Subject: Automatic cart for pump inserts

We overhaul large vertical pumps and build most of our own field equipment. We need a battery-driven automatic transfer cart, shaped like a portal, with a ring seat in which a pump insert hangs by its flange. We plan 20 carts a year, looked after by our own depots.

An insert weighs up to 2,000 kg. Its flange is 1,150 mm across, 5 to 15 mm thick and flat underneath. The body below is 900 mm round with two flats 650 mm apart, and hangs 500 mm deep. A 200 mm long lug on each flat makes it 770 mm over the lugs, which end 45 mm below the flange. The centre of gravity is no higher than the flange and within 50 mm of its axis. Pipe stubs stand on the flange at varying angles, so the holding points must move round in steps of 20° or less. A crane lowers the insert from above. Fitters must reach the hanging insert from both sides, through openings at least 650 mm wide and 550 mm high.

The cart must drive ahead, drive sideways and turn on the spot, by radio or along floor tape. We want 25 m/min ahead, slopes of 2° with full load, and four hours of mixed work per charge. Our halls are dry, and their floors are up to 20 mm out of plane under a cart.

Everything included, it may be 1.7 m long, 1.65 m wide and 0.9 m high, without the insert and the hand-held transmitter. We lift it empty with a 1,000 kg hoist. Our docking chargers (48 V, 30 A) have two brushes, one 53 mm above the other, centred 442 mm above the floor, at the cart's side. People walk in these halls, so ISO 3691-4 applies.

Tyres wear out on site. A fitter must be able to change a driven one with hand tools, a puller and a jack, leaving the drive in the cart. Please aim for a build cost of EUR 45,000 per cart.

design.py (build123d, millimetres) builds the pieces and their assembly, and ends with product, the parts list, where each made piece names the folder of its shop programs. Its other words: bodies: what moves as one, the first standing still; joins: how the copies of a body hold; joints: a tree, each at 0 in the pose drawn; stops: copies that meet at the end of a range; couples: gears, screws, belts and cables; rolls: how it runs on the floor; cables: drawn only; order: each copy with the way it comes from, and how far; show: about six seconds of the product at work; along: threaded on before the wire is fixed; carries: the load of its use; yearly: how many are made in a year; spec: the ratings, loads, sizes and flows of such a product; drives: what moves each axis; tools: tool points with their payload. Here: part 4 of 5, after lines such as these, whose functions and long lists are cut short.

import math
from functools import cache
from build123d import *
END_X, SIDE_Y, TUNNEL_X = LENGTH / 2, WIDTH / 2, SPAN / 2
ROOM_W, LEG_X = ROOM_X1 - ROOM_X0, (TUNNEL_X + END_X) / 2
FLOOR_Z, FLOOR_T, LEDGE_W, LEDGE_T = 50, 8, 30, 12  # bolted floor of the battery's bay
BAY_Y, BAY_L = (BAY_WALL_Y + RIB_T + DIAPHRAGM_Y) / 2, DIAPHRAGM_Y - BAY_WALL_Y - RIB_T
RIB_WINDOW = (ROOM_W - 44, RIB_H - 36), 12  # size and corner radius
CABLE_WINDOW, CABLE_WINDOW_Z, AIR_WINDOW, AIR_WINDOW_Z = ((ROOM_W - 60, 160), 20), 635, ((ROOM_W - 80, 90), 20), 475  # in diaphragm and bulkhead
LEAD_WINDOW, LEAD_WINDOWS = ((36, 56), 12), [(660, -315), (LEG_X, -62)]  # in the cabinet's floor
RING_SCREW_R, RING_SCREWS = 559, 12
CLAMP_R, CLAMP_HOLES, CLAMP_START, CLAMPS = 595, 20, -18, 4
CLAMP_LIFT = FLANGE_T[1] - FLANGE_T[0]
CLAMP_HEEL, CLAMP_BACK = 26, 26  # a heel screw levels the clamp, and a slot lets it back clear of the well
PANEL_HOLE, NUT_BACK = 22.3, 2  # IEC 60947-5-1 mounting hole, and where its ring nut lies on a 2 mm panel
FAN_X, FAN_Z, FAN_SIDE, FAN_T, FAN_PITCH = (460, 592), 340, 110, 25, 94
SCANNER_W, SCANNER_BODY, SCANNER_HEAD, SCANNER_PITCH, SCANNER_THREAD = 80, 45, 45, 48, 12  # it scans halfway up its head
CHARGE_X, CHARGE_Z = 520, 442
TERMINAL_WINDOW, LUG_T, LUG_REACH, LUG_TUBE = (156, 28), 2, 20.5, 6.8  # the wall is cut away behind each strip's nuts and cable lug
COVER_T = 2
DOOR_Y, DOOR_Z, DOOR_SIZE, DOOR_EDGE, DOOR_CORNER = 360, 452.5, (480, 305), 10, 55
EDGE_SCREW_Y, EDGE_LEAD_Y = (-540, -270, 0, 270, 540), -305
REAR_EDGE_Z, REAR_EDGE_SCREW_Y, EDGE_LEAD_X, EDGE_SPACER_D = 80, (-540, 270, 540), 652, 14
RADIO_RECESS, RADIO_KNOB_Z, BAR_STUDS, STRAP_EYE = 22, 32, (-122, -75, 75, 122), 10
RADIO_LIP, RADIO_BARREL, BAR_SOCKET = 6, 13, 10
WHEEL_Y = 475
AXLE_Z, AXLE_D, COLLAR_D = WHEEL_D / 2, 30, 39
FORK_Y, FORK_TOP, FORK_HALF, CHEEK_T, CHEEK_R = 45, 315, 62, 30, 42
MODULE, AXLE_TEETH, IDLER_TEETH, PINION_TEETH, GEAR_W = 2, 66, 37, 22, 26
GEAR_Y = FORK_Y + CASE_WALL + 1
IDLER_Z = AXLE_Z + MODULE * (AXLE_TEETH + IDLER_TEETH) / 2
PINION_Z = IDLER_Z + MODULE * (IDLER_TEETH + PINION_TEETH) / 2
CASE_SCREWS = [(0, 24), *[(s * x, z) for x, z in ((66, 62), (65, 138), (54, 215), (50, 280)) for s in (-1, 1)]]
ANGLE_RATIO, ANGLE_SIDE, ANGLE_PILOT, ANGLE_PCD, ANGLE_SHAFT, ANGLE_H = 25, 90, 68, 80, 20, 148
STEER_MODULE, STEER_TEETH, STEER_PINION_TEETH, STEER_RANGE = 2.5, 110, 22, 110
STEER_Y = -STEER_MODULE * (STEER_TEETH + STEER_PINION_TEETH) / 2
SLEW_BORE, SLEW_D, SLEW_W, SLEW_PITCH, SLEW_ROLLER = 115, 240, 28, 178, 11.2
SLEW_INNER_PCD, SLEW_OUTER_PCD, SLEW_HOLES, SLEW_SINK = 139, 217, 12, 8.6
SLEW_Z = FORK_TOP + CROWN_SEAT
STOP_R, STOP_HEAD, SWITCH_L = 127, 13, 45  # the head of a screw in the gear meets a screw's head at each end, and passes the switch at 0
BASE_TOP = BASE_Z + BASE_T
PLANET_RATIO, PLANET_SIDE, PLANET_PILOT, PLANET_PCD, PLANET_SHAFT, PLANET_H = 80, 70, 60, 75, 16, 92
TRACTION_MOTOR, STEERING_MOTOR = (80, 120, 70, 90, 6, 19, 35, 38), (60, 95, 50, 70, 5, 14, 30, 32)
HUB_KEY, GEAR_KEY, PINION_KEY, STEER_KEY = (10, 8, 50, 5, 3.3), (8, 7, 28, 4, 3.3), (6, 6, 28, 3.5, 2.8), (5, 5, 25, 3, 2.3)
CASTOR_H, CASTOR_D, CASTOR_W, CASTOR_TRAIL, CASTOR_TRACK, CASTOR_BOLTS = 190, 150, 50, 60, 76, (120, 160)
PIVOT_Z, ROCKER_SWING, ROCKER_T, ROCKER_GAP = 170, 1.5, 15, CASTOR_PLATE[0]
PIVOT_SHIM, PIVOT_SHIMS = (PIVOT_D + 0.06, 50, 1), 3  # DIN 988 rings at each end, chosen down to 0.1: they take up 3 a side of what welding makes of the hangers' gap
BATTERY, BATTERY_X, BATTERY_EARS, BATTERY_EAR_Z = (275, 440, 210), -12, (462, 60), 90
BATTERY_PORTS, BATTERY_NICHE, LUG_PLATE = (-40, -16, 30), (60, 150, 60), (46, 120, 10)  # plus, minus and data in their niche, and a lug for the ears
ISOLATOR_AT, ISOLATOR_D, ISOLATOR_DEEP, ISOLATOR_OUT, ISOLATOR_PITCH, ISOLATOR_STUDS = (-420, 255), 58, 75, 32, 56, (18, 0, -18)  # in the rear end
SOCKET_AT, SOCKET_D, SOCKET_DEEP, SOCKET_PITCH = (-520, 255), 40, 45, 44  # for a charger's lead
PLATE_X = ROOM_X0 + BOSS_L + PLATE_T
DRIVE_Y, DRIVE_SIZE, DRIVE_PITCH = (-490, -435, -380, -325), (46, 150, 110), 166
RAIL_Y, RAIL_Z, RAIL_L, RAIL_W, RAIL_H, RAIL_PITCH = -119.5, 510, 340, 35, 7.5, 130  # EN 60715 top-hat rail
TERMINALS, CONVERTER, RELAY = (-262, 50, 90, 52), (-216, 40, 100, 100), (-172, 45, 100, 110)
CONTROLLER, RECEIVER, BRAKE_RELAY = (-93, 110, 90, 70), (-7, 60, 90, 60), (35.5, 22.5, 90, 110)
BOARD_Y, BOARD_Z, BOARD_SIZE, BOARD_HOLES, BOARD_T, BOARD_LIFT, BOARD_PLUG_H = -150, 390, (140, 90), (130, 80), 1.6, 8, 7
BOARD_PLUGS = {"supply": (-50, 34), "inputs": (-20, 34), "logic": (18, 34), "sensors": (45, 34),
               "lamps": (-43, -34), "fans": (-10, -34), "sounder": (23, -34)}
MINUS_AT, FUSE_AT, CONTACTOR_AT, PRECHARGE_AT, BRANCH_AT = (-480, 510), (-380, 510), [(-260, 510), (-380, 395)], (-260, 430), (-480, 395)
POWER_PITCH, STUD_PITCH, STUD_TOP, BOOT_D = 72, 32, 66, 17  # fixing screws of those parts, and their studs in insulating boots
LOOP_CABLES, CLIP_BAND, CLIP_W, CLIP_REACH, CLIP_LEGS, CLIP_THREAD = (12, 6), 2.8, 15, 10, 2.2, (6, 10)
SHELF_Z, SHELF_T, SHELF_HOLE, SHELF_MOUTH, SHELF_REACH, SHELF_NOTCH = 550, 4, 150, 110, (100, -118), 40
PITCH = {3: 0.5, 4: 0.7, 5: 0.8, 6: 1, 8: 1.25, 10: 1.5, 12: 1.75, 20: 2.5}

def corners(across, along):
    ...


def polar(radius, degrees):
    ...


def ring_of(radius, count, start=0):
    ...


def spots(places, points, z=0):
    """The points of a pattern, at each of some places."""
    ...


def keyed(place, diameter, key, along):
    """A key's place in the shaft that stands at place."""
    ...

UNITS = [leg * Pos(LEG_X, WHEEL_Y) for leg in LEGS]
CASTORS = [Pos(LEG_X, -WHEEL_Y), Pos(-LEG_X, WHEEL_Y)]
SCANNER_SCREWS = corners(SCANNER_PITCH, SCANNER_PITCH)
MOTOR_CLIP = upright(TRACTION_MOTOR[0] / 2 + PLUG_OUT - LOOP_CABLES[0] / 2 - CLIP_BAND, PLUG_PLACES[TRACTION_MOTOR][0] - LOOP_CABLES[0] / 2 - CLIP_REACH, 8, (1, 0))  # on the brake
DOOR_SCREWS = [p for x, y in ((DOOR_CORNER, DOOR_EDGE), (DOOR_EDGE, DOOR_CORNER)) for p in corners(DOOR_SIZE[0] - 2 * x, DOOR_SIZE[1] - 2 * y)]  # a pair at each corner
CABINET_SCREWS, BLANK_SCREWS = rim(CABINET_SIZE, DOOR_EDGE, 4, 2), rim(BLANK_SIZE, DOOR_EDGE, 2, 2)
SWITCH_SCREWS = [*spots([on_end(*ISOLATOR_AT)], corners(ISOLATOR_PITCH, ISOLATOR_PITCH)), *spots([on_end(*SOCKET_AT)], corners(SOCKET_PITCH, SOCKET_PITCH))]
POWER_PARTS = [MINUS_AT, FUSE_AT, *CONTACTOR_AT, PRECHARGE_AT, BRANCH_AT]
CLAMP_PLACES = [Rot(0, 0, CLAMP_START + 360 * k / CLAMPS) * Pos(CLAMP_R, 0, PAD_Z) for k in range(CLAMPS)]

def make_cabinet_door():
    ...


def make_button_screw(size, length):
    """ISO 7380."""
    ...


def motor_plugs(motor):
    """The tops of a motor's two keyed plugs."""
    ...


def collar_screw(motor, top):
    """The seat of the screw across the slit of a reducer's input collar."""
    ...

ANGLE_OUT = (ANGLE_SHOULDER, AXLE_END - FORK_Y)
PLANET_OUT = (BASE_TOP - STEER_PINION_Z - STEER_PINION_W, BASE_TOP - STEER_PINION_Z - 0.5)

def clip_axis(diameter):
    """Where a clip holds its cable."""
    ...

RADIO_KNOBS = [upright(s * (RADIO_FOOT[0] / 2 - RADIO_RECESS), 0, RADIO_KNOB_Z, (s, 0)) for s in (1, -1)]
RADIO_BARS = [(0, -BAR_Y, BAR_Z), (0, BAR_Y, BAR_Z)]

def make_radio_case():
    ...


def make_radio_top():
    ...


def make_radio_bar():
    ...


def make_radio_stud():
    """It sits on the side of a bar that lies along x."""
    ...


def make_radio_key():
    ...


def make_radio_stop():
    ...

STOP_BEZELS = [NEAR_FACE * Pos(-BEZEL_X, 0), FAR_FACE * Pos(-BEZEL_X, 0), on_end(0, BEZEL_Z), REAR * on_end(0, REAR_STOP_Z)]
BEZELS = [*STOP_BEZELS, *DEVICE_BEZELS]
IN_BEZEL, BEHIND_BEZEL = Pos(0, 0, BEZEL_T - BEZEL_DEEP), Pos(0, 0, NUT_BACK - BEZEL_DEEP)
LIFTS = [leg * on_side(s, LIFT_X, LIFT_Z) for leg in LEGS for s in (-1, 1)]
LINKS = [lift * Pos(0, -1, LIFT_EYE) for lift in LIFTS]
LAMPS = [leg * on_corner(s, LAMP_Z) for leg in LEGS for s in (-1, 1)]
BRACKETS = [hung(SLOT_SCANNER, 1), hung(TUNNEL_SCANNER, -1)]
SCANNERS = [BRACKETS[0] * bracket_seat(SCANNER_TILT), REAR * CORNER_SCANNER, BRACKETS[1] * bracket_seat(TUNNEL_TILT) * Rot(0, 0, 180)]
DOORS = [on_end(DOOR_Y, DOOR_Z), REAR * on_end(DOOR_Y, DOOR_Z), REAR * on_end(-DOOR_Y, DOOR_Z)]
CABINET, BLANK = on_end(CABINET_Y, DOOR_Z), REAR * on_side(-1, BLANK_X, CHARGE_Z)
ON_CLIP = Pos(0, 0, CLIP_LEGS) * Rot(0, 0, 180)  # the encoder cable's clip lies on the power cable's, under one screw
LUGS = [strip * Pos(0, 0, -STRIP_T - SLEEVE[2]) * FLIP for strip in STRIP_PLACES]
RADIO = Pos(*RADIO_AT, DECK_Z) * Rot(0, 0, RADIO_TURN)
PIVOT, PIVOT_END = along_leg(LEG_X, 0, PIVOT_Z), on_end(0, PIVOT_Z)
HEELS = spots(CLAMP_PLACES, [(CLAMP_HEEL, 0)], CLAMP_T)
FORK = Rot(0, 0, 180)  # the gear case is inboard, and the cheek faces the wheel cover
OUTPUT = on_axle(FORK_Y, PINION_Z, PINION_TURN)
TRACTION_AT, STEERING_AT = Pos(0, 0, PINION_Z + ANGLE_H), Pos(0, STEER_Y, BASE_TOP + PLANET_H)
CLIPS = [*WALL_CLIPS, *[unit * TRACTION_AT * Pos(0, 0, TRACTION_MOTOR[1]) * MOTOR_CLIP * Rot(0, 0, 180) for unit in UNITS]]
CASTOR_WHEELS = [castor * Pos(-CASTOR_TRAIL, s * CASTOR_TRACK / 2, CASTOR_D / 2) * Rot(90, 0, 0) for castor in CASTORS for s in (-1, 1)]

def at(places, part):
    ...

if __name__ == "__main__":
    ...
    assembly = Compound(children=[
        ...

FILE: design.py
        CABINET * make_cabinet_door(),  # Cabinet door-1
        *at([*spots(DOORS, DOOR_SCREWS, COVER_T), *spots([CABINET], CABINET_SCREWS, COVER_T)], make_button_screw(5, 8)),  # Door screw

        RADIO * make_radio_case(),  # Transmitter case-1
        RADIO * make_radio_top(),  # Transmitter top-1
        *at([RADIO * Pos(p) for p in RADIO_BARS], make_radio_bar()),  # Transmitter bar
        *at([RADIO * Pos(RADIO_BARS[1]) * Pos(x, 0) * Rot(60, 0, 0) for x in BAR_STUDS], make_radio_stud()),  # Transmitter stud
        RADIO * RADIO_KNOBS[0] * make_radio_key(),  # Transmitter key-1
        RADIO * RADIO_KNOBS[1] * make_radio_stop(),  # Transmitter stop-1
    ])


# ================================================================ product
CREAM, BLACK, ZINC = "#ebe8db paint", "black paint", "zinc steel"
S235, S355, DC01, ALUMINIUM = "mild steel S235", "structural steel S355", "steel DC01", "aluminium 6061-T6"
GEAR_STEEL, SHAFT_STEEL = "case-hardening steel 16MnCr5", "alloy steel 42CrMo4"
MADE = {
    **dict.fromkeys(["Front shell", "Rear shell", "Front inner wall", "Rear inner wall", "Sill", "Notch block", "Diaphragm", "Bay wall", "Deck rib", "Drive pad",
                     "Castor pad", "Floor ledge", "Scanner wall", "Scanner sill", "Lifting boss", "Plate boss", "Beam channel", "Near beam face", "Far beam face",
                     "Bay floor", "Near beam channel", "Bulkhead", "Cabinet floor", "Fan cradle", "Battery lug", "Lifting gusset", "Pivot hanger", "Rocker stop",
                     "Scanner bracket"], (S235, CREAM)),
    **dict.fromkeys(["Deck", "Well plate", "Pad"], (S355, CREAM)),
    **dict.fromkeys(["Wheel cover", "Castor hatch", "Blanking plate", "Service door", "Cabinet door", "Battery hatch"], (DC01, CREAM)),
    **dict.fromkeys(["Drive plate", "Rocker cheek", "Rocker web", "Rocker foot", "Rocker pad", "Rocker hub"], (S355, BLACK)),
    **dict.fromkeys(["Control plate", "Power plate"], ("galvanised steel DX51D", ZINC)),
    **dict.fromkeys(["End washer", "Pin keeper", "Bearing retainer"], (S355, ZINC)),
    **dict.fromkeys(["Axle gear", "Idler", "Traction pinion", "Steering pinion"], (GEAR_STEEL, "steel")),
    **dict.fromkeys(["Axle", "Steering gear", "Pivot pin", "Idler pin"], (SHAFT_STEEL, "steel")),
    **dict.fromkeys(["Wheel hub", "Slew spigot", "Axle spacer", "Idler spacer"], ("steel C45", "blackened steel")),
    **dict.fromkeys(["Gear case", "Fork cheek", "Gear cover"], (ALUMINIUM, "aluminium")),
    **dict.fromkeys(["Narrow aerial pocket", "Wide aerial pocket"], ("PA12", "black plastic")),
    "Clamp": (SHAFT_STEEL, "blackened steel"), "Ring shim": ("stainless steel 304", "#6c6c72 stainless steel"), "Seat ring": ("phenolic laminate", "#5e1c18 plastic"),
    "Bezel": ("acetal (POM)", "black plastic"), "Charging insulator": ("phenolic laminate", "#0b7a2e plastic"), "Charging strip": ("copper", "copper"),
    "Interface board": ("FR4", "green plastic"), "Tunnel bracket": (S235, CREAM), "Loop shelf": (S235, CREAM), "Terminal sleeve": ("copper", "copper"),
    "Edge spacer": (DC01, ZINC),
}
# Every screw in the drive units, on the rocker, under the castors and in the charging plate is set with thread locker.
STANDARD = {
    "Ring screw": "ISO10642 M8x25", "Clamp washer": "ISO7089 M12", "Clamp screw": "ISO4762 M12x50", "Heel screw": "ISO4026 M12x20", "Clip screw": "ISO7380 M6x12",
    "Traction reducer screw": "ISO4762 M6x25", "End screw": "ISO7380 M6x16", "Gear cover screw": "ISO7380 M4x20", "Crown dowel": "ISO2338 8x20",
    "Crown screw": "ISO4762 M10x25", "Striker screw": "ISO4762 M8x12", "Outer ring screw": "ISO4762 M8x35", "Inner ring screw": "ISO4762 M8x40",
    "Stop screw": "ISO4762 M8x16", "Steering reducer screw": "ISO4762 M5x20", "Cheek screw": "ISO4762 M10x35", "Pad dowel": "ISO2338 10x30",
    "Pad bolt": "ISO4762 M12x40", "Traction motor screw": "ISO4762 M6x20", "Steering motor screw": "ISO4762 M5x20", "Castor bolt": "ISO4762 M12x25",
    "Floor screw": "ISO4762 M8x20", "Battery screw": "ISO4762 M8x12", "Strap screw": "ISO7380 M6x10", "Plate screw": "ISO4762 M6x16",
    "Drive screw": "ISO4762 M4x8", "Rail screw": "ISO7380 M4x6", "Standoff": "STANDOFF M3x12", "Board screw": "ISO7380 M3x8",
    "Power screw": "ISO4762 M4x10", "Scanner screw": "ISO4762 M5x12", "Fan screw": "ISO7380 M4x12", "Bezel screw": "ISO7380 M4x10",
    "Lamp screw": "ISO7380 M4x10", "Pocket screw": "ISO7380 M5x10", "Aerial nut": "ISO4035 M8", "Strip screw": "ISO10642 M5x30",
    "Terminal screw": "ISO10642 M6x40", "Terminal nut": "ISO4032 M6", "Insulator screw": "ISO4762 M6x20", "Edge screw": "ISO4762 M5x10",
    "Cover screw": "ISO7380 M5x8", "Hatch screw": "ISO7380 M5x8", "Door screw": "ISO7380 M5x8", "Collar screw": "ISO4762 M5x12", "Home switch nut": "ISO4035 M12x1",
    "Insulator washer": "ISO7089 M6", "Strip nut": "ISO4032 M5", "Edge gland": "GLAND M12", "Keeper screw": "ISO4762 M8x25", "Camera screw": "ISO4762 M5x12",
    "Retainer screw": "ISO10642 M4x12", "Gear cover dowel": "ISO2338 8x20", "Flange screw": "ISO7380 M5x8", "Bracket screw": "ISO7380 M6x10",
    "Corner scanner screw": "ISO4762 M5x30", "Rear edge screw": "ISO4762 M5x12",
}
# Screws in view are stainless, and those that carry the charging current are brass.
METALS = {**dict.fromkeys(["Ring", "Clamp", "Fan", "Bezel", "Lamp", "Pocket", "Strip", "Insulator", "Cover", "Hatch", "Door", "Flange", "Bracket"], "stainless steel"), "Terminal": "brass"}


def thread(size, start, end, male=False, pitch=None):
    return {"male": male, "d": size, "pitch": pitch or PITCH[size], "from": list(start), "to": list(end)}


def tapped_holes(size, points, z0, z1):
    return [thread(size, (*p, z0), (*p, z1)) for p in points]


def collar_thread(motor, top):
    return [thread(5, *[(collar_screw(motor, top) * Pos(0, 0, -deep)).position for deep in (4.75, 17)])]


def unit(name, *parts):
    """The pieces of one bought unit: (piece, material, finish, grams) and its threads, if any."""
    return {piece: {"bought": name, "material": material, "finish": finish, "grams": grams, **({"threads": threads[0]} if threads else {})}
            for piece, material, finish, grams, *threads in parts}


def servo(role, name, grams, *brake_threads):
    parts = (("stator", "aluminium", BLACK), ("rotor", "steel", "steel"), ("brake", "steel", "dark grey paint"), ("encoder", "aluminium", "red paint"))
    return unit(name, *[(f"{role} {part}", material, finish, g, *(brake_threads if part == "brake" else ())) for (part, material, finish), g in zip(parts, grams)])


BARREL, RING_NUT = [thread(22, (0, 0, -0.5), (0, 0, -13), True, 1.5)], [thread(22, (0, 0, -NUT_BACK), (0, 0, -NUT_BACK - 6), pitch=1.5)]
LINED_STEEL = "mild steel strip with sintered bronze and PTFE lining"
AERIAL_STUD = [thread(8, (0, 0, 0), (0, 0, -12), True)]
BOUGHT = {
    **servo("Traction", "AC servo motor 48 V 750 W, 3000 rpm, 2.39 N m, 80 mm flange, with 24 V brake, hand release, tapped boss and 17-bit safety encoder", (2000, 750, 700, 150),
            [thread(CLIP_THREAD[0], MOTOR_CLIP.position, (MOTOR_CLIP * Pos(0, 0, -CLIP_THREAD[1])).position)]),
    **servo("Steering", "AC servo motor 48 V 400 W, 3000 rpm, 1.27 N m, 60 mm flange, with 24 V brake and multi-turn absolute safety encoder", (950, 350, 400, 100)),
    **unit("right-angle planetary reducer 90 mm, 25:1, 110 N m, sealed",
           ("Traction reducer", "steel", "grey paint", 4900, [*tapped_holes(6, ring_of(TRACTION_MOTOR[3] / 2, 4, 45), ANGLE_H, ANGLE_H - 16),
                                                              *[thread(6, (x, FORK_Y, z), (x, FORK_Y - 15, z)) for x, z in ring_of(ANGLE_PCD / 2, 4, 45)]]),
           ("Traction reducer input", "steel", "steel", 350, collar_thread(TRACTION_MOTOR, ANGLE_H)),
           ("Traction reducer output", "steel", "steel", 600, tapped_holes(6, [(0, 0)], ANGLE_OUT[1], ANGLE_OUT[1] - 16))),
    **unit("planetary reducer 70 mm, 80:1, 45 N m, sealed",
           ("Steering reducer", "steel", "grey paint", 1700, tapped_holes(5, ring_of(STEERING_MOTOR[3] / 2, 4), PLANET_H, PLANET_H - 16)),
           ("Steering reducer input", "steel", "steel", 250, collar_thread(STEERING_MOTOR, PLANET_H)),
           ("Steering reducer output", "steel", "steel", 320, tapped_holes(6, [(0, 0)], PLANET_OUT[1], PLANET_OUT[1] - 16))),
    **unit("bolted crossed roller bearing 115 x 240 x 28, static 135 kN", ("Slew outer ring", "bearing steel", "ground steel", 3971),
           ("Slew inner ring", "bearing steel", "ground steel", 2829, tapped_holes(8, ring_of(SLEW_INNER_PCD / 2, SLEW_HOLES), SLEW_W, 0))),
    **unit("deep groove ball bearing 6206-2RS C3, 30 x 62 x 16", ("Bearing inner ring", "bearing steel", "steel", 85), ("Bearing outer ring", "bearing steel", "steel", 115)),
    **unit("press-on tyre 200 x 80 x 140, polyurethane 92 Shore A on a steel band, 1100 kg", ("Tyre", "polyurethane", "#a8452c plastic", 1250), ("Tyre band", "steel", "steel", 1730)),
    **unit("twin-wheel swivel castor 150 x 50 polyurethane, 190 high, 60 trail, sealed bearings, 1400 kg", ("Castor plate", "steel", ZINC, 2900), ("Castor fork", "steel", ZINC, 2650),
           ("Castor wheel", "cast iron", "grey paint", 2030), ("Castor tread", "polyurethane", "#a8452c plastic", 264)),
    **unit("wrapped composite bush 25 x 28 x 25", ("Idler bush", LINED_STEEL, "tin-plated steel", 23.4)),
    **unit("flanged composite bush 40 x 44 x 26, flange 53", ("Pivot bush", LINED_STEEL, "tin-plated steel", 61.7)),
    **{piece: {"bought": f"parallel key DIN6885 A {b} x {h} x {length}, steel C45", "material": "steel C45", "finish": "bright steel", "grams": round(b * h * length * 0.0074, 1)}
       for piece, (b, h, length, _, _) in (("Hub key", HUB_KEY), ("Gear key", GEAR_KEY), ("Pinion key", PINION_KEY), ("Steering key", STEER_KEY))},
    **unit("pourable epoxy resin chocking compound, 130 MPa", ("Ring bedding", "epoxy resin", "#6c6c72 plastic", 1020)),
    **unit("two-part epoxy resin fairing compound", ("Pad cove", "epoxy resin", CREAM, 150)),
    **unit("inductive proximity switch M12, 24 V, 4 mm", ("Home switch", "brass", "nickel", 25, [thread(12, (0, 0, 0), (0, 0, SWITCH_L), True, 1)])),
    **unit("LiFePO4 battery pack 48 V 100 Ah, 150 A peak, slide-in, with keyed plug, BMS protection and thermistors; a charger's voltage wakes it", ("Battery", "steel", "dark grey paint", 50000)),
    **unit("conductive rubber static discharge strap", ("Static strap", "rubber", "black rubber", 8)),
    **unit("CANopen Safety servo drive 48 V, 20 A, 60 A peak, with 24 V logic input, brake output on a supply of its own, STO, SS1, safely limited speed, safe direction and safe position",
           ("Servo drive", "aluminium", "dark grey paint", 750)),
    **unit("DIN rail 35 x 7.5, EN 60715", ("DIN rail", "steel", ZINC, 125)),
    **unit("two-pole distribution block 125 A with four 40 A fuses, DIN rail", ("Terminal block", "pa66", "grey plastic", 240)),
    **unit("DC-DC converter 48 V to 24 V, 10 A, with remote on input, DIN rail", ("Converter", "aluminium", "aluminium", 520)),
    **unit("configurable two-channel safety relay 24 V with CANopen Safety, for stop loop, contact edges, radio stop and three scanners with their field sets, "
           "with delayed and monitored two-pole outputs, DIN rail", ("Safety relay", "pa66", "yellow plastic", 300)),
    **unit("safety relay module 24 V, two force-guided 6 A contacts in series, with read-back contacts, DIN rail", ("Brake relay", "pa66", "yellow plastic", 170)),
    **unit("vehicle controller 24 V with CANopen, gyro and wireless LAN, DIN rail", ("Controller", "pc", "dark grey plastic", 420)),
    **unit("radio control receiver 24 V with two stop relays, DIN rail", ("Receiver", "pc", "orange plastic", 260)),
    **unit("battery isolator switch 48 V 200 A, lockable, panel mounted, with terminal boots", ("Isolator", "pa66", "red plastic", 280)),
    **unit("touch-safe charging socket 48 V 40 A with cap, panel mounted", ("Charge socket", "pa66", "black plastic", 90)),
    **unit("four-stud bus bar 48 V 200 A with terminal boots", ("Minus bar", "pa66", "black plastic", 190)),
    **unit("bolt-down fuse 80 V 100 A in its covered holder", ("Main fuse", "pa66", "black plastic", 140)),
    **unit("sealed DC contactor 48 V 150 A, 24 V coil, with mirror contact and terminal boots", ("Contactor", "pa66", "black plastic", 400)),
    **unit("covered two-way bolt-down fuse holder 80 V with fuses of 10 A and 40 A", ("Branch fuses", "pa66", "black plastic", 150)),
    **unit("precharge module 48 V: 22 ohm resistor, its relay, and a 24 V output for a contactor that comes on at 95 % bus voltage", ("Precharge module", "aluminium", "gold", 70)),
    **unit("bare ring terminal 10 mm2, M6", ("Cable lug", "copper", "tin", 3.6)),
    **unit("rubber-lined cable clip DIN 3016, 12 x 15, for M6", ("Cable clip", "steel", ZINC, 11.9)),
    **unit("rubber-lined cable clip DIN 3016, 6 x 15, for M6", ("Encoder clip", "steel", ZINC, 7.5)),
    **unit("large or penny washer ISO7093 M6, 18 x 1.6, zinc steel", ("Lug washer", "mild steel", ZINC, 2.8)),
    **unit("conical spring washer DIN 6796 M6, 6.4 x 14 x 1.5", ("Conical washer", "spring steel", ZINC, 1.4)),
    **unit("stainless lock washer DIN 127 B for M12", ("Clamp lock washer", "stainless steel", "stainless steel", 4)),
    **unit("shim ring 40 x 50 x 1, steel, DIN 988", ("Pivot shim", "steel strip, cold rolled", "steel", 5.5)),
    **unit("peelable shim washer 13 x 36 x 2, stainless layers of 0.05", ("Pad shim", "stainless steel", "stainless steel", 14)),
    **{piece: {"bought": f"grommet strip for 8 mm plate, EPDM, {length} long", "material": "rubber EPDM", "finish": "black rubber", "grams": round(0.04 * length)}
       for piece, ((w, h), r) in (("Rib grommet", RIB_WINDOW), ("Upper grommet", CABLE_WINDOW), ("Lower grommet", AIR_WINDOW), ("Floor grommet", LEAD_WINDOW))
       for length in [round(2 * (w + h) - 1.7 * r)]},
    **unit("snap-in cable grommet 14 mm for 6 mm plate", ("Wall grommet", "rubber EPDM", "black rubber", 2)),
    **unit("safety laser scanner 24 V 4 W, 270 degrees, 3 m protective field, warning field, switched field sets, two safety outputs",
           ("Scanner", "aluminium", "black paint", 650, tapped_holes(5, SCANNER_SCREWS, 0, SCANNER_THREAD))),
    **unit("guidance camera for floor tape and position codes, 24 V 3 W, CANopen, with its own light", ("Floor camera", "pc", "black plastic", 200)),
    **unit("axial fan 110 x 110 x 25, 24 V 3 W, with M4 inserts", ("Fan frame", "pbt", "black plastic", 90, [*tapped_holes(4, corners(FAN_PITCH, FAN_PITCH), 0, 5)]),
           ("Fan rotor", "pbt", "dark grey plastic", 60)),
    **unit("emergency stop button 22 mm, 40 mm head, twist release, 2 NC", ("Stop body", "pa6", "black plastic", 14, BARREL), ("Stop head", "pa6", "#d8283c plastic", 14),
           ("Stop nut", "pa6", "grey plastic", 4, RING_NUT), ("Stop contacts", "pa6", "grey plastic", 28)),
    **unit("panel sounder 22 mm, 24 V, 90 dB", ("Sounder", "pa6", "black plastic", 45, BARREL)),
    **unit("key switch 22 mm, 2 positions, 1 NO, 24 V", ("Key switch", "zinc alloy", "chrome", 56, BARREL)),
    **unit("lit push button 22 mm, 1 NO, 24 V", ("Enable button", "pa6", "green plastic", 40, BARREL)),
    **unit("ring nut M22 x 1.5 for panel devices", ("Panel nut", "pa6", "grey plastic", 4, RING_NUT)),
    **unit("LED marker lamp 135 x 24, 24 V 1.5 W", ("Corner lamp", "pc", "#c9ccd0 plastic", 30)),
    **unit("bulkhead stub aerial 2.4 GHz", ("Network aerial", "brass", "black plastic", 15, AERIAL_STUD)),
    **unit("bulkhead whip aerial 433 MHz", ("Radio aerial", "brass", "black plastic", 22, AERIAL_STUD)),
    **unit("safety contact edge 88 x 50 x 1260 on its rail, 24 V", ("Edge rail", "aluminium", "aluminium", 1000), ("Safety edge", "rubber EPDM", "black rubber", 2300)),
    **unit("swivel lifting ring M20, 2 t", ("Lifting swivel", "forged steel", "#e2552a paint", 690, [thread(20, (0, 0, 0), (0, 0, -30), True)]),
           ("Lifting link", "forged steel", "#e2552a paint", 320)),
    **unit("snap-in blanking plug 50 mm", ("Wall plug", "rubber EPDM", "black rubber", 12)),
    **unit("joystick radio transmitter with guard frame and its own battery",
           ("Transmitter case", "pa6", "#f07f1a plastic", 1500, [thread(22, knob.position, (knob * Pos(0, 0, -RADIO_BARREL)).position, pitch=1.5) for knob in RADIO_KNOBS]),
           ("Transmitter top", "pa6", "black plastic", 710), ("Transmitter bar", "aluminium", "aluminium", 70), ("Transmitter stud", "pa6", "black plastic", 0.3),
           ("Transmitter key", "pa6", "black plastic", 15, BARREL), ("Transmitter stop", "pa6", "#d8283c plastic", 15, BARREL)),
}


def some(piece, first, count=1):
    return [f"{piece}-{n}" for n in range(first, first + count)]


def of(k, *pieces):
    """The copies in leg, unit or fitting k (from 0). A piece that comes several times in each is given as (piece, count)."""
    return [copy for piece in pieces for name, count in [piece if isinstance(piece, tuple) else (piece, 1)] for copy in some(name, k * count + 1, count)]


def one(k, piece, n=1, count=1):
    return f"{piece}-{k * count + n}"


def world(k, x, y, z):
    """A point or direction of leg k."""
    return [-x, -y, z] if k else [x, y, z]


def in_unit(k, x, y, z):
    return world(k, LEG_X + x, WHEEL_Y + y, z)


X, Y, Z = [1, 0, 0], [0, 1, 0], [0, 0, 1]
ENDS, SHELLS, WALLS = ("front", "rear"), ("Front shell-1", "Rear shell-1"), ("Front inner wall-1", "Rear inner wall-1")
BEAM_FACES, CHANNELS = ("Near beam face-1", "Far beam face-1"), ("Near beam channel-1", "Beam channel-1")
bodies, joints, joins, couples, stops, drives = {"frame": list(SHELLS)}, [], [], [], [], []


def joint(name, kind, on, place, axis, copies, **more):
    bodies[name] = copies
    joints.append({"name": name, "type": kind, "on": on, "moves": name, "at": list(place), "axis": axis, **more})


CLIP_SET = ("Cable clip", "Encoder clip", "Clip screw")
ROCKER_PLATES = [*some("Rocker web", 1, 2), "Rocker foot-1", "Rocker pad-1", "Rocker hub-1"]
joint("rocker", "hinge", "frame", PIVOT.position, X,
      [*ROCKER_PLATES, *of(0, ("Rocker cheek", 2), ("Pivot bush", 2), "Floor camera", ("Camera screw", 2), "Castor plate", ("Castor bolt", 4), "Drive plate", ("Pad bolt", 4),
                           ("Pad shim", 4), ("Pad dowel", 2), "Slew spigot", "Slew inner ring", ("Inner ring screw", SLEW_HOLES), ("Stop screw", 2), "Home switch", "Home switch nut",
                           "Steering reducer", ("Steering reducer screw", 4), "Steering stator", "Steering brake", "Steering encoder", ("Steering motor screw", 4))],
      range=[-ROCKER_SWING, ROCKER_SWING], holds_by="load")  # level on a flat floor, which sets its angle; the stops catch it when the cart hangs on a crane
stops += [{"joint": "rocker", "at": side * ROCKER_SWING, "between": ["Rocker cheek-1", stop]} for side, stop in ((1, "Rocker stop-1"), (-1, "Cabinet floor-1"))]
for k, (end, base) in enumerate(zip(ENDS, ("rocker", "frame"))):
    steer, wheel, swivel = (f"{end} {word}" for word in ("steering", "wheel", "castor"))
    washered = [[one(k, "End washer", n, 4), one(k, "End screw", n, 4)] for n in (1, 2, 3, 4)]
    joint(steer, "hinge", base, in_unit(k, 0, 0, SLEW_Z), Z,
          of(k, "Steering gear", "Slew outer ring", ("Outer ring screw", SLEW_HOLES), "Striker screw", ("Crown screw", 2), ("Cheek screw", 2), ("Crown dowel", 4), "Gear case",
             "Fork cheek", ("Bearing outer ring", 2), "Bearing retainer", ("Retainer screw", 4), "Idler pin", "Idler spacer", "Gear cover", ("Gear cover dowel", 2),
             ("Gear cover screw", len(CASE_SCREWS)), "Traction reducer", ("Traction reducer screw", 4), "Traction stator", "Traction brake", "Traction encoder",
             ("Traction motor screw", 4)) + of(2 + k, *CLIP_SET), range=[-STEER_RANGE, STEER_RANGE])
    joint(wheel, "hinge", steer, in_unit(k, 0, 0, AXLE_Z), Y,
          of(k, "Axle", "Hub key", "Wheel hub", "Tyre", "Tyre band", "Axle spacer", ("Bearing inner ring", 2), ("Gear key", 2), "Axle gear") + washered[0] + washered[3])
    joint(f"{end} idler", "hinge", steer, in_unit(k, 0, -GEAR_Y, IDLER_Z), Y, of(k, "Idler", "Idler bush"))
    joint(f"{end} traction pinion", "hinge", steer, in_unit(k, 0, -GEAR_Y, PINION_Z), Y, of(k, "Traction reducer output", "Pinion key", "Traction pinion") + washered[1])
    joint(f"{end} traction rotor", "hinge", steer, in_unit(k, 0, 0, PINION_Z + ANGLE_H), Z, of(k, "Traction rotor", "Traction reducer input") + [one(k, "Collar screw", 1, 2)])
    joint(f"{end} steering pinion", "hinge", base, in_unit(k, 0, STEER_Y, SLEW_Z), Z, of(k, "Steering reducer output", "Steering key", "Steering pinion") + washered[2])
    joint(f"{end} steering rotor", "hinge", base, in_unit(k, 0, STEER_Y, BASE_TOP + PLANET_H), Z, of(k, "Steering rotor", "Steering reducer input") + [one(k, "Collar screw", 2, 2)])
    joint(swivel, "hinge", base, CASTORS[k].position + (0, 0, CASTOR_H - 20), Z, of(k, "Castor fork"))
    for n, side in enumerate(("right", "left")):
        joint(f"{swivel} {side} wheel", "hinge", swivel, CASTOR_WHEELS[2 * k + n].position, Y, of(2 * k + n, "Castor wheel", "Castor tread"))
    couples += [
        {"follows": f"{end} idler", "drive": wheel, "ratio": -AXLE_TEETH / IDLER_TEETH, "between": of(k, "Idler", "Axle gear")},
        {"follows": f"{end} traction pinion", "drive": f"{end} idler", "ratio": -IDLER_TEETH / PINION_TEETH, "between": of(k, "Traction pinion", "Idler")},
        {"follows": f"{end} traction rotor", "drive": f"{end} traction pinion", "ratio": ANGLE_RATIO, "between": of(k, "Traction reducer input", "Traction reducer output"), "unit": True},
        {"follows": f"{end} steering pinion", "drive": steer, "ratio": -STEER_TEETH / STEER_PINION_TEETH, "between": of(k, "Steering pinion", "Steering gear")},
        {"follows": f"{end} steering rotor", "drive": f"{end} steering pinion", "ratio": PLANET_RATIO, "between": of(k, "Steering reducer input", "Steering reducer output"), "unit": True}]
    # Traction: 2.39 N m x 75 x 0.9, the peak limited by the drive. Steering: the reducer's 45 N m x 5 x 0.9.
    drives += [{"joint": wheel, "by": of(k, "Traction stator", "Traction rotor"), "rated": 160, "peak": 320, "speed": 240, "brake": True},
               {"joint": steer, "by": of(k, "Steering stator", "Steering rotor"), "rated": 200, "peak": 320, "speed": 45, "brake": True}]
    stops += [{"joint": steer, "at": STEER_RANGE, "between": [one(k, "Striker screw"), one(k, "Stop screw", 1, 2)]},
              {"joint": steer, "at": -STEER_RANGE, "between": [one(k, "Striker screw"), one(k, "Stop screw", 2, 2)]}]
    # The frame is MAG welded, with fillets inside and butt seams ground flush outside.
    inside = [*of(k, ("Deck rib", 2), "Loop shelf"), *(["Diaphragm-1", "Bay wall-1", "Drive pad-1", "Castor pad-1"] if k else ["Bulkhead-1", "Cabinet floor-1", "Rocker stop-1"])]
    welds = [(SHELLS[k], copy) for copy in (WALLS[k], "Deck-1", *BEAM_FACES, *inside, *of(k, ("Lifting boss", 2), ("Lifting gusset", 2)))]
    welds += [(WALLS[k], copy) for copy in (*CHANNELS, *inside, *of(k, "Sill", "Notch block", ("Plate boss", 4)), f"Plate boss-{9 + k}")]
    welds += [pair for gusset, boss, rib in zip(*[of(k, (piece, 2)) for piece in ("Lifting gusset", "Lifting boss", "Deck rib")]) for pair in ((gusset, boss), (gusset, rib), (gusset, "Deck-1"))]
    welds += [of(k, "Sill", "Notch block"), (one(k, "Sill"), "Deck-1"), (CHANNELS[k], "Deck-1"), (CHANNELS[k], BEAM_FACES[k]), (BEAM_FACES[k], "Deck-1")]
    presses = [of(k, "Tyre band", "Wheel hub"), of(k, "Idler bush", "Idler"), of(k, "Idler pin", "Gear case")]
    presses += [(copy, one(k, host)) for piece, host in ((("Pad dowel", 2), "Drive plate"), (("Bearing inner ring", 2), "Axle"),
                                                         (("Gear cover dowel", 2), "Gear case")) for copy in of(k, piece)]
    presses += [(copy, one(k, host)) for copy, host in zip(of(k, ("Crown dowel", 4)), ("Gear case", "Gear case", "Steering gear", "Steering gear"))]
    joins += [[*pair, "weld"] for pair in welds] + [[*pair, "press"] for pair in presses]
    joins += [[*of(k, f"{role} rotor", f"{role} reducer input"), "clamp"] for role in ("Traction", "Steering")]

RAIL_DEVICES = ["Terminal block-1", "Converter-1", "Safety relay-1", "Controller-1", "Receiver-1", "Brake relay-1"]
SEAMS = {"Deck-1": ["Well plate-1", "Pad-1"], SHELLS[0]: ["Scanner sill-1", "Fan cradle-1", "Pivot hanger-2"], WALLS[0]: ["Pivot hanger-1"],
         "Cabinet floor-1": ["Bulkhead-1", "Scanner wall-1", "Fan cradle-1", *some("Pivot hanger", 1, 2)], "Scanner wall-1": ["Scanner sill-1"],
         "Bay wall-1": ["Castor pad-1", "Floor ledge-1", "Battery lug-1"], "Diaphragm-1": ["Drive pad-1", "Floor ledge-2", "Battery lug-2"],
         **dict.fromkeys(some("Rocker cheek", 1, 2), ROCKER_PLATES)}
joins += [[host, copy, "weld"] for host, copies in SEAMS.items() for copy in copies] + [[copy, "Rocker hub-1", "press"] for copy in some("Pivot bush", 1, 2)]
joins += [["Ring bedding-1", "Well plate-1", "glue"], ["Pad cove-1", "Deck-1", "glue"]]
joins += [["Transmitter case-1", "Deck-1", "rests"], ["Wall plug-1", WALLS[1], "snap"], ["Wall grommet-1", CHANNELS[0], "snap"]]
joins += [[copy, "Control plate-1", "press"] for copy in some("Standoff", 1, 4)] + [[copy, "DIN rail-1", "snap"] for copy in RAIL_DEVICES]
# On the thickest flange a clamp screw keeps 15 mm of thread and a heel screw 10. Slid back, the heads lie outside the well.
CLAMP_RISE, CLAMP_LOOSE, CLAMP_OUT = 360 * CLAMP_LIFT / PITCH[12], 720, 360 * 16  # a screw's angle on that flange, to free its clamp, and to come out
for k, (place, heel) in enumerate(zip(CLAMP_PLACES, HEELS)):
    screw_name, lift_name, clamp_name = (f"{words} {k + 1}" for words in ("clamp screw", "clamp lift", "clamp"))
    joint(screw_name, "screw", "frame", place.position, Z, of(k, "Clamp screw"), pitch=PITCH[12], range=[0, CLAMP_OUT], comes_out=True)
    joint(lift_name, "slide", "frame", place.position, Z, of(k, "Clamp washer", "Clamp lock washer"), range=[0, CLAMP_LIFT], after={screw_name: CLAMP_RISE}, holds_by="load")  # it lies on the flange
    joint(clamp_name, "slide", lift_name, place.position, list(Plane(place).x_dir), of(k, "Clamp"), range=[0, CLAMP_BACK], after={screw_name: CLAMP_LOOSE},
          holds_by=of(k, "Clamp lock washer", "Clamp screw"))
    joint(f"heel screw {k + 1}", "screw", clamp_name, heel.position, Z, of(k, "Heel screw"), pitch=PITCH[12], range=[-CLAMP_RISE, 0],
          after={screw_name: CLAMP_RISE, lift_name: CLAMP_LIFT})
for k, place in enumerate(STOP_BEZELS):
    joint(f"stop button {k + 1}", "slide", "frame", place.position, list(-Plane(place).z_dir), of(k, "Stop head"), range=[0, 5])
for k, place in enumerate(LINKS):  # a link hangs loose in its eye; the eye also swivels on its bolt
    joint(f"lifting link {k + 1}", "ball", "frame", place.position, list(Plane(place).x_dir), of(k, "Lifting link"), slack=True)


# ---------------------------------------------------------------- order of assembly
def put(copies, way=None, travel=60):
    return {"put": copies, **({"from": [round(v, 4) for v in way], "travel": travel} if way else {})}


def led(copies, *moves):
    return {"put": copies, "path": [list(move) for move in moves]}


def group(name, *steps):
    return {"group": name, "steps": list(steps)}


def outward(place, sign=1):
    return list(Plane(place).z_dir * sign)


def leg_steps(k):
    up, down, tunnel = Z, [0, 0, -1], world(k, -1, 0, 0)
    if k:
        plates = [put(["Castor pad-1"], down, 200), put(["Drive pad-1"], down, 400), put(["Bay wall-1", "Diaphragm-1"], tunnel, 340),
                  put([*some("Floor ledge", 1, 2), *some("Battery lug", 1, 2)], tunnel, 340)]
    else:
        plates = [put(["Cabinet floor-1"], down, 260), put(["Scanner wall-1"], down, 250), put(["Scanner sill-1"], down, 190), put(["Fan cradle-1", "Rocker stop-1"], up, 470),
                  put(["Bulkhead-1", "Pivot hanger-2"], tunnel, 340)]
    return [group(f"{ENDS[k]} inner wall", put([WALLS[k]]), put([*of(k, ("Plate boss", 4)), f"Plate boss-{9 + k}", *["Pivot hanger-1"] * (1 - k)], world(k, *X), 30)),
            group(f"{ENDS[k]} leg", put([SHELLS[k]]), *plates, put(of(k, "Loop shelf"), up, 200), put(of(k, ("Deck rib", 2)), tunnel, 340),
                  put(of(k, ("Lifting boss", 2)), up, 110), put(of(k, ("Lifting gusset", 2)), up, 110), put([f"@{ENDS[k]} inner wall"], tunnel, 40), put(of(k, "Sill"), tunnel, 40), put(of(k, "Notch block"), up, 50))]


def unit_steps(k):
    end, up, down, gears, cheek = ENDS[k], Z, [0, 0, -1], world(k, 0, -1, 0), world(k, *Y)
    motor = lambda role: of(k, *[f"{role} {part}" for part in ("stator", "rotor", "brake", "encoder")])
    reducer = lambda role: of(k, f"{role} reducer", f"{role} reducer input", f"{role} reducer output")
    bearing = lambda n: [one(k, "Bearing inner ring", n, 2), one(k, "Bearing outer ring", n, 2)]
    ends = lambda way, *numbers: [put([one(k, piece, n, 4) for n in numbers], way, 30) for piece in ("End washer", "End screw")]
    case_dowels, cheek_dowels = (of(2 * k + n, ("Crown dowel", 2)) for n in (0, 1))
    pinion_key = outward(UNITS[k] * FORK * keyed(OUTPUT, ANGLE_SHAFT, PINION_KEY, 0))
    return [
        group(f"{end} wheel", put(of(k, "Wheel hub")), put(of(k, "Tyre", "Tyre band"), gears, 100)),
        group(f"{end} axle", put(of(k, "Axle")), put(bearing(1), gears, 60), put(of(k, "Hub key"), up, 20)),
        group(f"{end} traction reducer", put(reducer("Traction")), put(of(k, "Pinion key"), pinion_key, 12)),
        group(f"{end} steering reducer", put(reducer("Steering")), put(of(k, "Steering key"), cheek, 12)),
        group(f"{end} idler", put(of(k, "Idler")), put(of(k, "Idler bush"), gears, 40)),
        group(f"{end} crown", put(of(k, "Steering gear")), put(cheek_dowels, down, 30), put(of(k, "Striker screw"), up, 30)),
        group(f"{end} drive plate", put(of(k, "Drive plate")), put(of(k, ("Pad dowel", 2), "Home switch"), up, 60), put(of(k, "Home switch nut"), up, 40), put(of(k, ("Stop screw", 2)), down, 30)),
        group(f"{end} drive unit", put(of(k, "Gear case")), put(case_dowels, up, 30), put([*of(k, "Idler pin"), f"@{end} axle"], cheek, 80), put(of(k, ("Gear cover dowel", 2)), gears, 30),
              put(of(k, "Bearing retainer"), cheek, 120), put(of(k, ("Retainer screw", 4)), cheek, 120),
              put([f"@{end} traction reducer"], cheek, 70), put(of(k, ("Traction reducer screw", 4)), gears, 70),
              *[led([copy], (0, 0, lift), world(k, 0, -50, 0)) for copy, lift in zip(of(k, ("Gear key", 2)), (6, -6))],
              put(of(k, "Axle gear", "Traction pinion"), gears, 60), put([f"@{end} idler"], gears, 60), put(of(k, "Idler spacer"), gears, 40), *ends(gears, 1, 2),
              put(of(k, "Gear cover"), gears, 20), put(of(k, ("Gear cover screw", len(CASE_SCREWS))), gears, 30),
              put([f"@{end} crown"], up, 120), put(of(k, ("Crown screw", 2)), up, 120), put(of(k, "Slew outer ring", "Slew inner ring"), up, 90),
              put(of(k, ("Outer ring screw", SLEW_HOLES), "Slew spigot"), up, 100), put([f"@{end} drive plate"], up, 70), put(of(k, ("Inner ring screw", SLEW_HOLES)), up, 60),
              put(motor("Traction"), up, 60), put(of(k, ("Traction motor screw", 4)), up, 220), put([one(k, "Collar screw", 1, 2)], gears, 240),
              put([f"@{end} steering reducer"], up, 280), put(of(k, ("Steering reducer screw", 4)), up, 110), put(of(k, "Steering pinion"), down, 40), *ends(down, 3),
              put(motor("Steering"), up, 60), put(of(k, ("Steering motor screw", 4)), up, 180), put([one(k, "Collar screw", 2, 2)], gears, 60),
              *[put(of(2 + k, piece), world(k, *X), 30) for piece in CLIP_SET], put(of(k, ("Pad shim", 4)), up, 20),
              # These last steps are undone through the wheel cover to change a tyre, with the leg jacked up.
              put([f"@{end} wheel"], cheek, 140), put(of(k, "Axle spacer"), cheek, 40), put(bearing(2), cheek, 40), *ends(cheek, 4),
              put(of(k, "Fork cheek"), cheek, 100), put(of(k, ("Cheek screw", 2)), down, 340)),
        put([f"@{end} drive unit"], down, 640), put(of(k, ("Pad bolt", 4)), down, 420),
        put(of(k, "Castor plate", "Castor fork", ("Castor wheel", 2), ("Castor tread", 2)), down, 200), put(of(k, ("Castor bolt", 4)), down, 220)]


def bezel_steps(k):
    front, back, n = outward(BEZELS[k]), outward(BEZELS[k], -1), k - len(STOP_BEZELS)
    inside = ([put(of(k, "Stop body", "Stop head"), front), put(of(k, "Stop nut"), back, 30), put(of(k, "Stop contacts"), back, 20)] if n < 0
              else [put([("Sounder-1", "Key switch-1", "Enable button-1")[n]], front, 80), put(of(n, "Panel nut"), back, 40)])
    return [group(f"bezel {k + 1}", put(of(k, "Bezel")), *inside), put([f"@bezel {k + 1}"], front, 100), put(of(k, ("Bezel screw", 4)), front, 20)]


def scanner_steps(k, bracket):
    """Bracket k goes in with its scanner."""
    place, out = SCANNERS[2 * k], list(Plane(BRACKETS[k]).x_dir)
    return [group(bracket.lower(), put([f"{bracket}-1"]), put(of(2 * k, "Scanner"), outward(place)), put(of(k, ("Scanner screw", 4)), outward(place, -1), 30)),
            put([f"@{bracket.lower()}"], out, 110), put(of(k, ("Bracket screw", 2)), out, 140)]


def covered(cover, screws, way, travel=30):
    return [put(cover, way, travel), put(screws, way, 30)]


NEAR, BACK, LOW = [0, -1, 0], [-1, 0, 0], [0, 0, -1]
order = [
    *leg_steps(0), *leg_steps(1), put(["@front leg"]), put(["@rear leg"], BACK), put(list(CHANNELS), Z, 140),
    put([BEAM_FACES[0]], NEAR, 20), put([BEAM_FACES[1]], Y, 20), put(["Deck-1"], Z), put(["Pad-1"], Z), put(["Well plate-1"], Z),
    {"put": ["Pad cove-1"], "in_place": "poured"},
    # Each grommet strip is pressed onto its edge from one end to the other
    {"put": [*some("Rib grommet", 1, 4), *some("Upper grommet", 1, 2), "Lower grommet-1", *some("Floor grommet", 1, 2)], "in_place": "threaded"},
    *[led(of(k, piece), world(k, 275, 0, 0), (0, 0, -30), world(k, 65, 0, 0)) for k in (0, 1) for piece in CLIP_SET], led(["Edge gland-1"], (-40, 0, 0), (0, 0, -100)),
    led(["Edge gland-2"], (40, 0, 0), (0, 0, -100)),
    group("rocker", put(["Rocker cheek-1"]), put(ROCKER_PLATES[:3], X, 30), put(["Rocker cheek-2"], X, 30), put(["Rocker pad-1"], LOW, 320), put(["Rocker hub-1"], X, 250),
          put(["Pivot bush-1"], BACK, 40), put(["Pivot bush-2"], X, 40), put(["Floor camera-1"], LOW, 100), put(some("Camera screw", 1, 2), LOW, 100)),
    put(["@rocker"], LOW, 480), *[put([one(k, "Pivot shim", n + 1, PIVOT_SHIMS) for k in (0, 1)], LOW, 170) for n in range(PIVOT_SHIMS)],
    put(["Pivot pin-1"], X, 340), put(["Pin keeper-1"], Z, 20), put(some("Keeper screw", 1, 2), X, 40),
    *unit_steps(0), *unit_steps(1),
    put(["Wall grommet-1"], Y, 20), *scanner_steps(0, "Scanner bracket"), *scanner_steps(1, "Tunnel bracket"),
    put(["Scanner-2"], LOW, 170), led(some("Corner scanner screw", 1, 4), (0, 0, 160), (0, -120, 0), (-120, 0, 0)),
    *[led(of(k, "Fan frame", "Fan rotor"), (0, 120, 0), (0, 0, 45), (320, 0, 0)) for k in (0, 1)],
    put(some("Fan screw", 1, 8), NEAR, 20),
    group("control plate", put(["Control plate-1"]), put([*some("Standoff", 1, 4), *some("Servo drive", 1, 4), "DIN rail-1"], X, 30), put(["Interface board-1"], X, 130),
          put([*some("Drive screw", 1, 8), *some("Rail screw", 1, 3), *some("Board screw", 1, 4)], X, 140), put(RAIL_DEVICES, X, 130)),
    put(["@control plate"], X, 340), put(some("Plate screw", 1, 4), X, 340),
    group("power plate", put(["Power plate-1"]), put(["Minus bar-1", "Main fuse-1", *some("Contactor", 1, 2), "Precharge module-1", "Branch fuses-1"], BACK, 90),
          put(some("Power screw", 1, 2 * len(POWER_PARTS)), BACK, 90)),
    put(["@power plate"], BACK, 340), put(some("Plate screw", 5, 4), BACK, 340),

    *covered(["Isolator-1", "Charge socket-1"], some("Flange screw", 1, len(SWITCH_SCREWS)), BACK, 90),
    group("bay floor", put(["Bay floor-1"]), put(["Static strap-1"], LOW), put(["Strap screw-1"], LOW, 70)), put(["@bay floor"], LOW), put(some("Floor screw", 1, 6), LOW, 80),
    put(["Battery-1"], BACK, 340), put(some("Battery screw", 1, 4), BACK, 70),
    *[step for k in range(len(BEZELS)) for step in bezel_steps(k)],
    *[step for k, lamp in enumerate(LAMPS) for step in covered(of(k, "Corner lamp"), of(k, ("Lamp screw", 2)), outward(lamp))],
    *[step for k, (pocket, aerial) in enumerate((("Narrow aerial pocket-1", "Network aerial"), ("Wide aerial pocket-1", "Radio aerial"))) for step in (
        group(f"pocket {k + 1}", put([pocket]), led(some(aerial, 1, 2), (0, 0, 14), (0, -70, 0)), put(of(k, ("Aerial nut", 2)), LOW, 30)),
        *covered([f"@pocket {k + 1}"], of(k, ("Pocket screw", 6)), NEAR, 70))],
    group("charging plate", put(["Charging insulator-1"]), put(some("Charging strip", 1, 2), NEAR, 30), put([*some("Strip screw", 1, 4), *some("Terminal screw", 1, 2)], NEAR, 50),
          put([*some("Strip nut", 1, 4), *some("Terminal sleeve", 1, 2)], Y, 40),
          *[put(some(piece, 1, 2), Y, 20) for piece in ("Cable lug", "Lug washer", "Conical washer", "Terminal nut")]),
    *covered(["@charging plate"], some("Insulator washer", 1, 2), NEAR), put(some("Insulator screw", 1, 2), NEAR, 40),
    *covered(["Edge rail-1"], some("Edge screw", 1, len(EDGE_SCREW_Y)), X), put(["Safety edge-1"], X, 30), put(["Wall plug-1"], X, 30),
    *[put(of(k, "Lifting swivel", "Lifting link"), outward(lift), 50) for k, lift in enumerate(LIFTS)],
    {"put": ["Ring bedding-1"], "in_place": "poured"}, put(["Ring shim-1"], Z), put(["Seat ring-1"], Z), put(some("Ring screw", 1, RING_SCREWS), Z),
    *[put(some(piece, 1, CLAMPS), Z) for piece in ("Clamp", "Heel screw", "Clamp washer", "Clamp lock washer", "Clamp screw")],
    *[step for k in (0, 1) for step in (*covered(of(k, "Wheel cover"), some("Cover screw", 5 * k + 1, 3), world(k, *Y)), put(some("Cover screw", 5 * k + 4, 2), world(k, 0.7071, 0.7071, 0), 20))],
    *covered(["Castor hatch-1", "Blanking plate-1"], some("Hatch screw", 1, 9), Y), *covered(["Battery hatch-1"], some("Hatch screw", 10, 6), BACK),
    put(some("Edge spacer", 1, len(REAR_EDGE_SCREW_Y)), BACK, 30),
    *covered(["Edge rail-2"], some("Rear edge screw", 1, len(REAR_EDGE_SCREW_Y)), BACK), put(["Safety edge-2"], BACK, 30),
    *covered(["Service door-1", "Cabinet door-1"], [*some("Door screw", 1, 8), *some("Door screw", 25, 8)], X), *covered(some("Service door", 2, 2), some("Door screw", 9, 16), BACK),
    put(of(0, "Transmitter case", "Transmitter top", ("Transmitter bar", 2), ("Transmitter stud", len(BAR_STUDS)), "Transmitter key", "Transmitter stop"), Z),
]

# ---------------------------------------------------------------- harness
RED, DARK, ORANGE, GREEN, GREY, YELLOW, VIOLET = (f"{colour} plastic" for colour in ("red", "black", "orange", "green", "grey", "yellow", "purple"))
BEND_RADIUS = 3.4  # in diameters
MAIN, CHARGING = CONTACTOR_AT
PLUS_PORT, MINUS_PORT, DATA_PORT = [(LEG_X + BATTERY_X + (BATTERY[0] - BATTERY_NICHE[0]) / 2, BAY_Y + y, FLOOR_Z + FLOOR_T + BATTERY[2] - 10) for y in BATTERY_PORTS]
DRIVE_TOP, DRIVE_FOOT, SOCKET_X, SOCKET_Z = DOOR_Z + DRIVE_SIZE[1] / 2, DOOR_Z - DRIVE_SIZE[1] / 2, PLATE_X + DRIVE_SIZE[2] + 8, (DOOR_Z + 35, DOOR_Z - 35)
UNDER_SHELF, LOW_LANE, HIGH_LANE, TOP_LANE = 490, 626, 644, 700  # heights under a loop's shelf, under the deck ribs, and through them
# A loop's coil: angle and radius about the steering axis, height over the shelf, the angle by which it runs outward, and its fall.
COIL = [(85, 60, 55, 35, 0), (180, 100, 20, 0, 0.2), (270, 105, 0, 3, 0), (360, 114, 0, 3, 0), (450, 123, 0, 3, 0)]


def cable(diameter, finish, *corners, body="frame", lead=()):
    """A cable from a terminal on body, round the corners of its way, to a terminal on the frame. lead holds stations (body, point, way) before the first corner."""
    points = [Vector(p) for p in corners]
    ways = [(b - a).normalized() for a, b in zip(points, points[1:])]
    stations = [*lead, (body, points[0], ways[0])]
    for point, before, after in zip(points[1:], ways, ways[1:]):
        reach = BEND_RADIUS * diameter * math.tan(math.radians(before.get_angle(after)) / 2)
        stations += [("frame", point - before * reach, before), ("frame", point + after * reach, after)]
    stations.append(("frame", points[-1], ways[-1]))
    cables.append({"d": diameter, "finish": finish, "through": [[on, [round(v, 1) for v in p], [round(v, 3) for v in w]] for on, p, w in stations]})


def clipped(clip, n):
    """Where the power cable (0) or the encoder cable (1) lies in a pair of clips."""
    x, z = clip_axis(LOOP_CABLES[n])
    return ((clip * ON_CLIP if n else clip) * Pos(x, 0, z)).position


def coil(k, n):
    """From a traction motor's plug through its clip, and in a widening spiral round the motor. The encoder cable is tied on top of the power cable."""
    steering, held = f"{ENDS[k]} steering", clipped(CLIPS[2 + k], n)
    plug_top = (UNITS[k] * TRACTION_AT * Pos(motor_plugs(TRACTION_MOTOR)[n])).position
    stations = [(steering, point, Z) for point in (plug_top, held - (0, 0, CLIP_W / 2), held + (0, 0, CLIP_W / 2))]
    for angle, radius, rise, out, fall in COIL:
        z = SHELF_Z + rise + LOOP_CABLES[0] / 2 + n * sum(LOOP_CABLES) / 2
        stations.append((steering if rise else "frame", in_unit(k, *polar(radius, angle), z), Vector(world(k, *polar(1, angle + 90 - out), -fall)).normalized()))
    return stations


def rear(*points):
    return [world(1, *p) for p in points]


def lane(z, *points):
    return [(x, y, z) for x, y in points]


def beam(y, z, from_x, to_x):
    return lane(z, (from_x, y), (to_x, y))


def far_way(x, from_y):
    """From the rear leg through the far beam; the lanes lie side by side round both corners."""
    return [*rear((x, from_y, TOP_LANE)), *beam(x + 136, TOP_LANE, -x, x)]


# Each of these gives a terminal and the first corner before it.
def stud(part, side, x):
    return lane(part[1] + side * STUD_PITCH / 2, (PLATE_X + STUD_TOP, part[0]), (x, part[0]))


def terminal(device, x, y, z):
    return [(x, device[0] + y, height) for height in (RAIL_Z + math.copysign(device[2] / 2, z - RAIL_Z), z)]


def front_port(device, x, y, z):
    return lane(z, (PLATE_X + device[3], device[0] + y), (x, device[0] + y))


def plug(name, x, y=0):
    u, v = BOARD_PLUGS[name]
    return lane(BOARD_Z + v, (PLATE_X + BOARD_LIFT + BOARD_T + BOARD_PLUG_H, BOARD_Y + u + y), (x, BOARD_Y + u + y))


def socket(n, z):
    return lane(z, (SOCKET_X, DRIVE_Y[n] - 6), (SOCKET_X + 22, DRIVE_Y[n] - 6))


def behind(place, x, y, deep, run=22):
    return [tuple((place * Pos(x, y, -z)).position) for z in (deep, deep + run)]


def stop_terminal(k, x):
    return behind(STOP_BEZELS[k] * IN_BEZEL, x, -14, 47)


def isolator_stud(n, x):
    return lane(ISOLATOR_AT[1], *[(at_x, ISOLATOR_AT[0] + ISOLATOR_STUDS[n]) for at_x in (END_X - ISOLATOR_DEEP, x)])


# 48 V, 100 A: battery plug, main fuse, isolator, main contactor, and 25 mm2 through the far beam to the terminal block; back by the minus bar.
#   The precharge module lies across that contactor. It charges the drives' bare capacitors, as their logic runs on 24 V, and closes it at 95 %.
# 48 V, 20 A each, 60 A peak: four 40 A fuses in that block, and 4 mm2 to the servo drives, in the order rear traction, rear steering, front traction, front steering.
#   Each drive has one screened cable to its motor and 24 V brake (4 x 2.5 + 2 x 0.5 mm2, steering 4 x 1.5) and one to its encoder; a steering drive also reads its home switch.
# 48 V, 30 A: charging strips, charging contactor, 40 A branch fuse, isolator, in 10 mm2. The safety relay switches that contactor's coil in both poles, only at rest
#   and at the controller's request, and reads its mirror contact back: the cart can't travel unless the plus strip is dead.
#   The charge socket goes straight to that fuse, so a charger's lead fills a flat battery, or one whose key is off.
# 24 V, 10 A: the converter, fed by the 10 A branch fuse and switched on by the key, supplies the drives' logic (1 A), the brakes through the brake relay (2 A) and the
#   interface board. Its logic outlet feeds controller with camera, receiver and safety relay; its sensors outlet feeds the scanners by way of the safety relay's terminals.
#   Its three switches, each with its own fuse and set by the controller, drive lamps, fans and sounder.
# Stop circuit, 24 V, two channels: the loop of four buttons, the receiver, the three scanners and the two safety edges go to the safety relay, which the enable button resets.
#   A scanner's eight cores carry its supply, two safety outputs, a warning output and the choice of field. The relay takes steering angles and wheel speeds from the
#   drives by CANopen Safety and chooses the fields for that way of travel: 0.6 m ahead at 0.42 m/s, and 0.4 m sideways and back, where it limits the speed to 0.3 and 0.2 m/s.
#   In turning on the spot, too, it keeps the rear end to 0.2 m/s.
#   In a warning field the controller slows to 0.2 m/s. For docking it asks the relay to mute a field, which the relay does only under a safe limit of 0.2 m/s.
#   Every stop is of category 1 (SS1): the motors brake at 1 m/s2, or 0.8 sideways, with up to 143 N m a wheel laden, and the cart stands after 0.13 m, or from 0.2 m/s after 40 mm of the
#   edge's 64. After 0.5 s the relay takes the drives' torque and drops the brake relay, whose two contacts cut all four brakes' supply and are read back. So the
#   brakes close at rest, and stop the cart only if power or ramp fail, then within 0.31 m. Buttons and radio stop also open the main contactor, whose mirror contact
#   is read back. A pressed edge stops the cart and then bars travel toward its own end and turning on the spot, by the drives' safe direction, so that the cart can still drive away.
#   Without power, the levers on the traction brakes free the wheels.
# CAN: controller to the safety relay and on to the four drives in a chain, to the battery, and to the floor camera, which follows a tape and reads position codes at
#   stations and charger. Receiver and network aerials end on the controller, radio aerials on the receiver.
# Clips take the pull and twist at both ends of each traction motor's loop. The rest of the harness is tied to the ribs and cross walls, and the ties aren't drawn
cables = []
MINUS_LEFT, MINUS_RIGHT, CONTROL_FUSE, CHARGE_FUSE = [(y + side * STUD_PITCH / 2, z) for y, z in (MINUS_AT, BRANCH_AT) for side in (-1, 1)]
cable(10, RED, *rear(PLUS_PORT, (*PLUS_PORT[:2], FUSE_AT[1] + STUD_PITCH / 2), *stud(FUSE_AT, 1, PLUS_PORT[0])[::-1]))
cable(10, DARK, *rear(MINUS_PORT, *lane(545, MINUS_PORT[:2], (MINUS_PORT[0], MINUS_RIGHT[0])), *stud(MINUS_RIGHT, 1, 540)[::-1]))
cable(10, RED, *rear(*stud(FUSE_AT, -1, 565), *isolator_stud(0, 565)[::-1]))
cable(10, RED, *rear(*isolator_stud(1, 545), *stud(MAIN, 1, 545)[::-1]))
cable(10, RED, *rear(*isolator_stud(2, 585), *stud(BRANCH_AT, 1, 585)[::-1]))
cable(10, RED, *rear(*stud(MAIN, -1, 505), (505, -310, 590)), *far_way(421, -310), *terminal(TERMINALS, 421, 0, TOP_LANE)[::-1])
cable(10, DARK, *rear(*stud(MINUS_LEFT, 1, 505), (505, MINUS_LEFT[0], 600)), *far_way(433, MINUS_LEFT[0]), *terminal(TERMINALS, 433, 0, TOP_LANE)[::-1])
for side, y in ((1, PRECHARGE_AT[0] + 22), (-1, PRECHARGE_AT[0] - 22)):
    (x, _, z), _ = stud(MAIN, side, 0)
    cable(3, RED, *rear((411, y, PRECHARGE_AT[1] + 11), (411, y, 465), (x - 3, y, 465), (x - 3, y, z), (x - 3, MAIN[0] + BOOT_D / 2 * side, z)))
for n, y in enumerate(DRIVE_Y):
    x = 446 - 10 * n
    cable(8, DARK, *terminal(TERMINALS, x, 0, 340), (x, y, 340), (x, y, DRIVE_FOOT))
    for device, finish, x, z in ((CONVERTER, GREY, 480, 350), (BRAKE_RELAY, YELLOW, 492, 340)):
        source = terminal(device, x, 0, z) if n == 3 else [(x, DRIVE_Y[n + 1] - 10, height) for height in (DRIVE_FOOT, z)]
        cable(5, finish, *source, *[(x, y + 10, height) for height in (z, DRIVE_FOOT)])
cable(5, GREY, *terminal(CONVERTER, 470, -10, 395), *terminal(BRAKE_RELAY, 470, 0, 395)[::-1])
cable(5, YELLOW, *terminal(RELAY, 486, 14, 600), *terminal(BRAKE_RELAY, 486, 0, 600)[::-1])

LUG_ENDS = [[tuple((lug * Pos(x, 0, LUG_TUBE / 2)).position) for x in (LUG_REACH, CHARGE_X - 466)] for lug in LUGS]
cable(6.5, RED, *LUG_ENDS[0], *rear(*lane(468, (436, 620), (436, -60)), (500, -160, CHARGING[1] + STUD_PITCH / 2), *stud(CHARGING, 1, 500)[::-1]))
cable(6.5, DARK, *LUG_ENDS[1], *rear(*lane(445, (436, 620), (436, -30), (520, -130), (520, MINUS_RIGHT[0])), *stud(MINUS_RIGHT, -1, 520)[::-1]))
cable(6.5, RED, *rear(*stud(CHARGING, -1, 495), *stud(CHARGE_FUSE, -1, 495)[::-1]))
for finish, y, to, x in ((RED, 8, CHARGE_FUSE, 530), (DARK, -8, MINUS_LEFT, 560)):
    cable(6.5, finish, *rear(*lane(SOCKET_AT[1], (END_X - SOCKET_DEEP, SOCKET_AT[0] + y), (x, SOCKET_AT[0] + y)), *stud(to, -1, x)[::-1]))
cable(4, RED, *rear(*stud(CONTROL_FUSE, -1, 485), (485, -530, CONTROL_FUSE[1] - STUD_PITCH / 2), (485, -530, 600)), *far_way(442, -530), *terminal(CONVERTER, 442, -8, TOP_LANE)[::-1])
cable(4, DARK, *terminal(TERMINALS, 440, 8, 590), *terminal(CONVERTER, 425, -12, 590)[::-1])
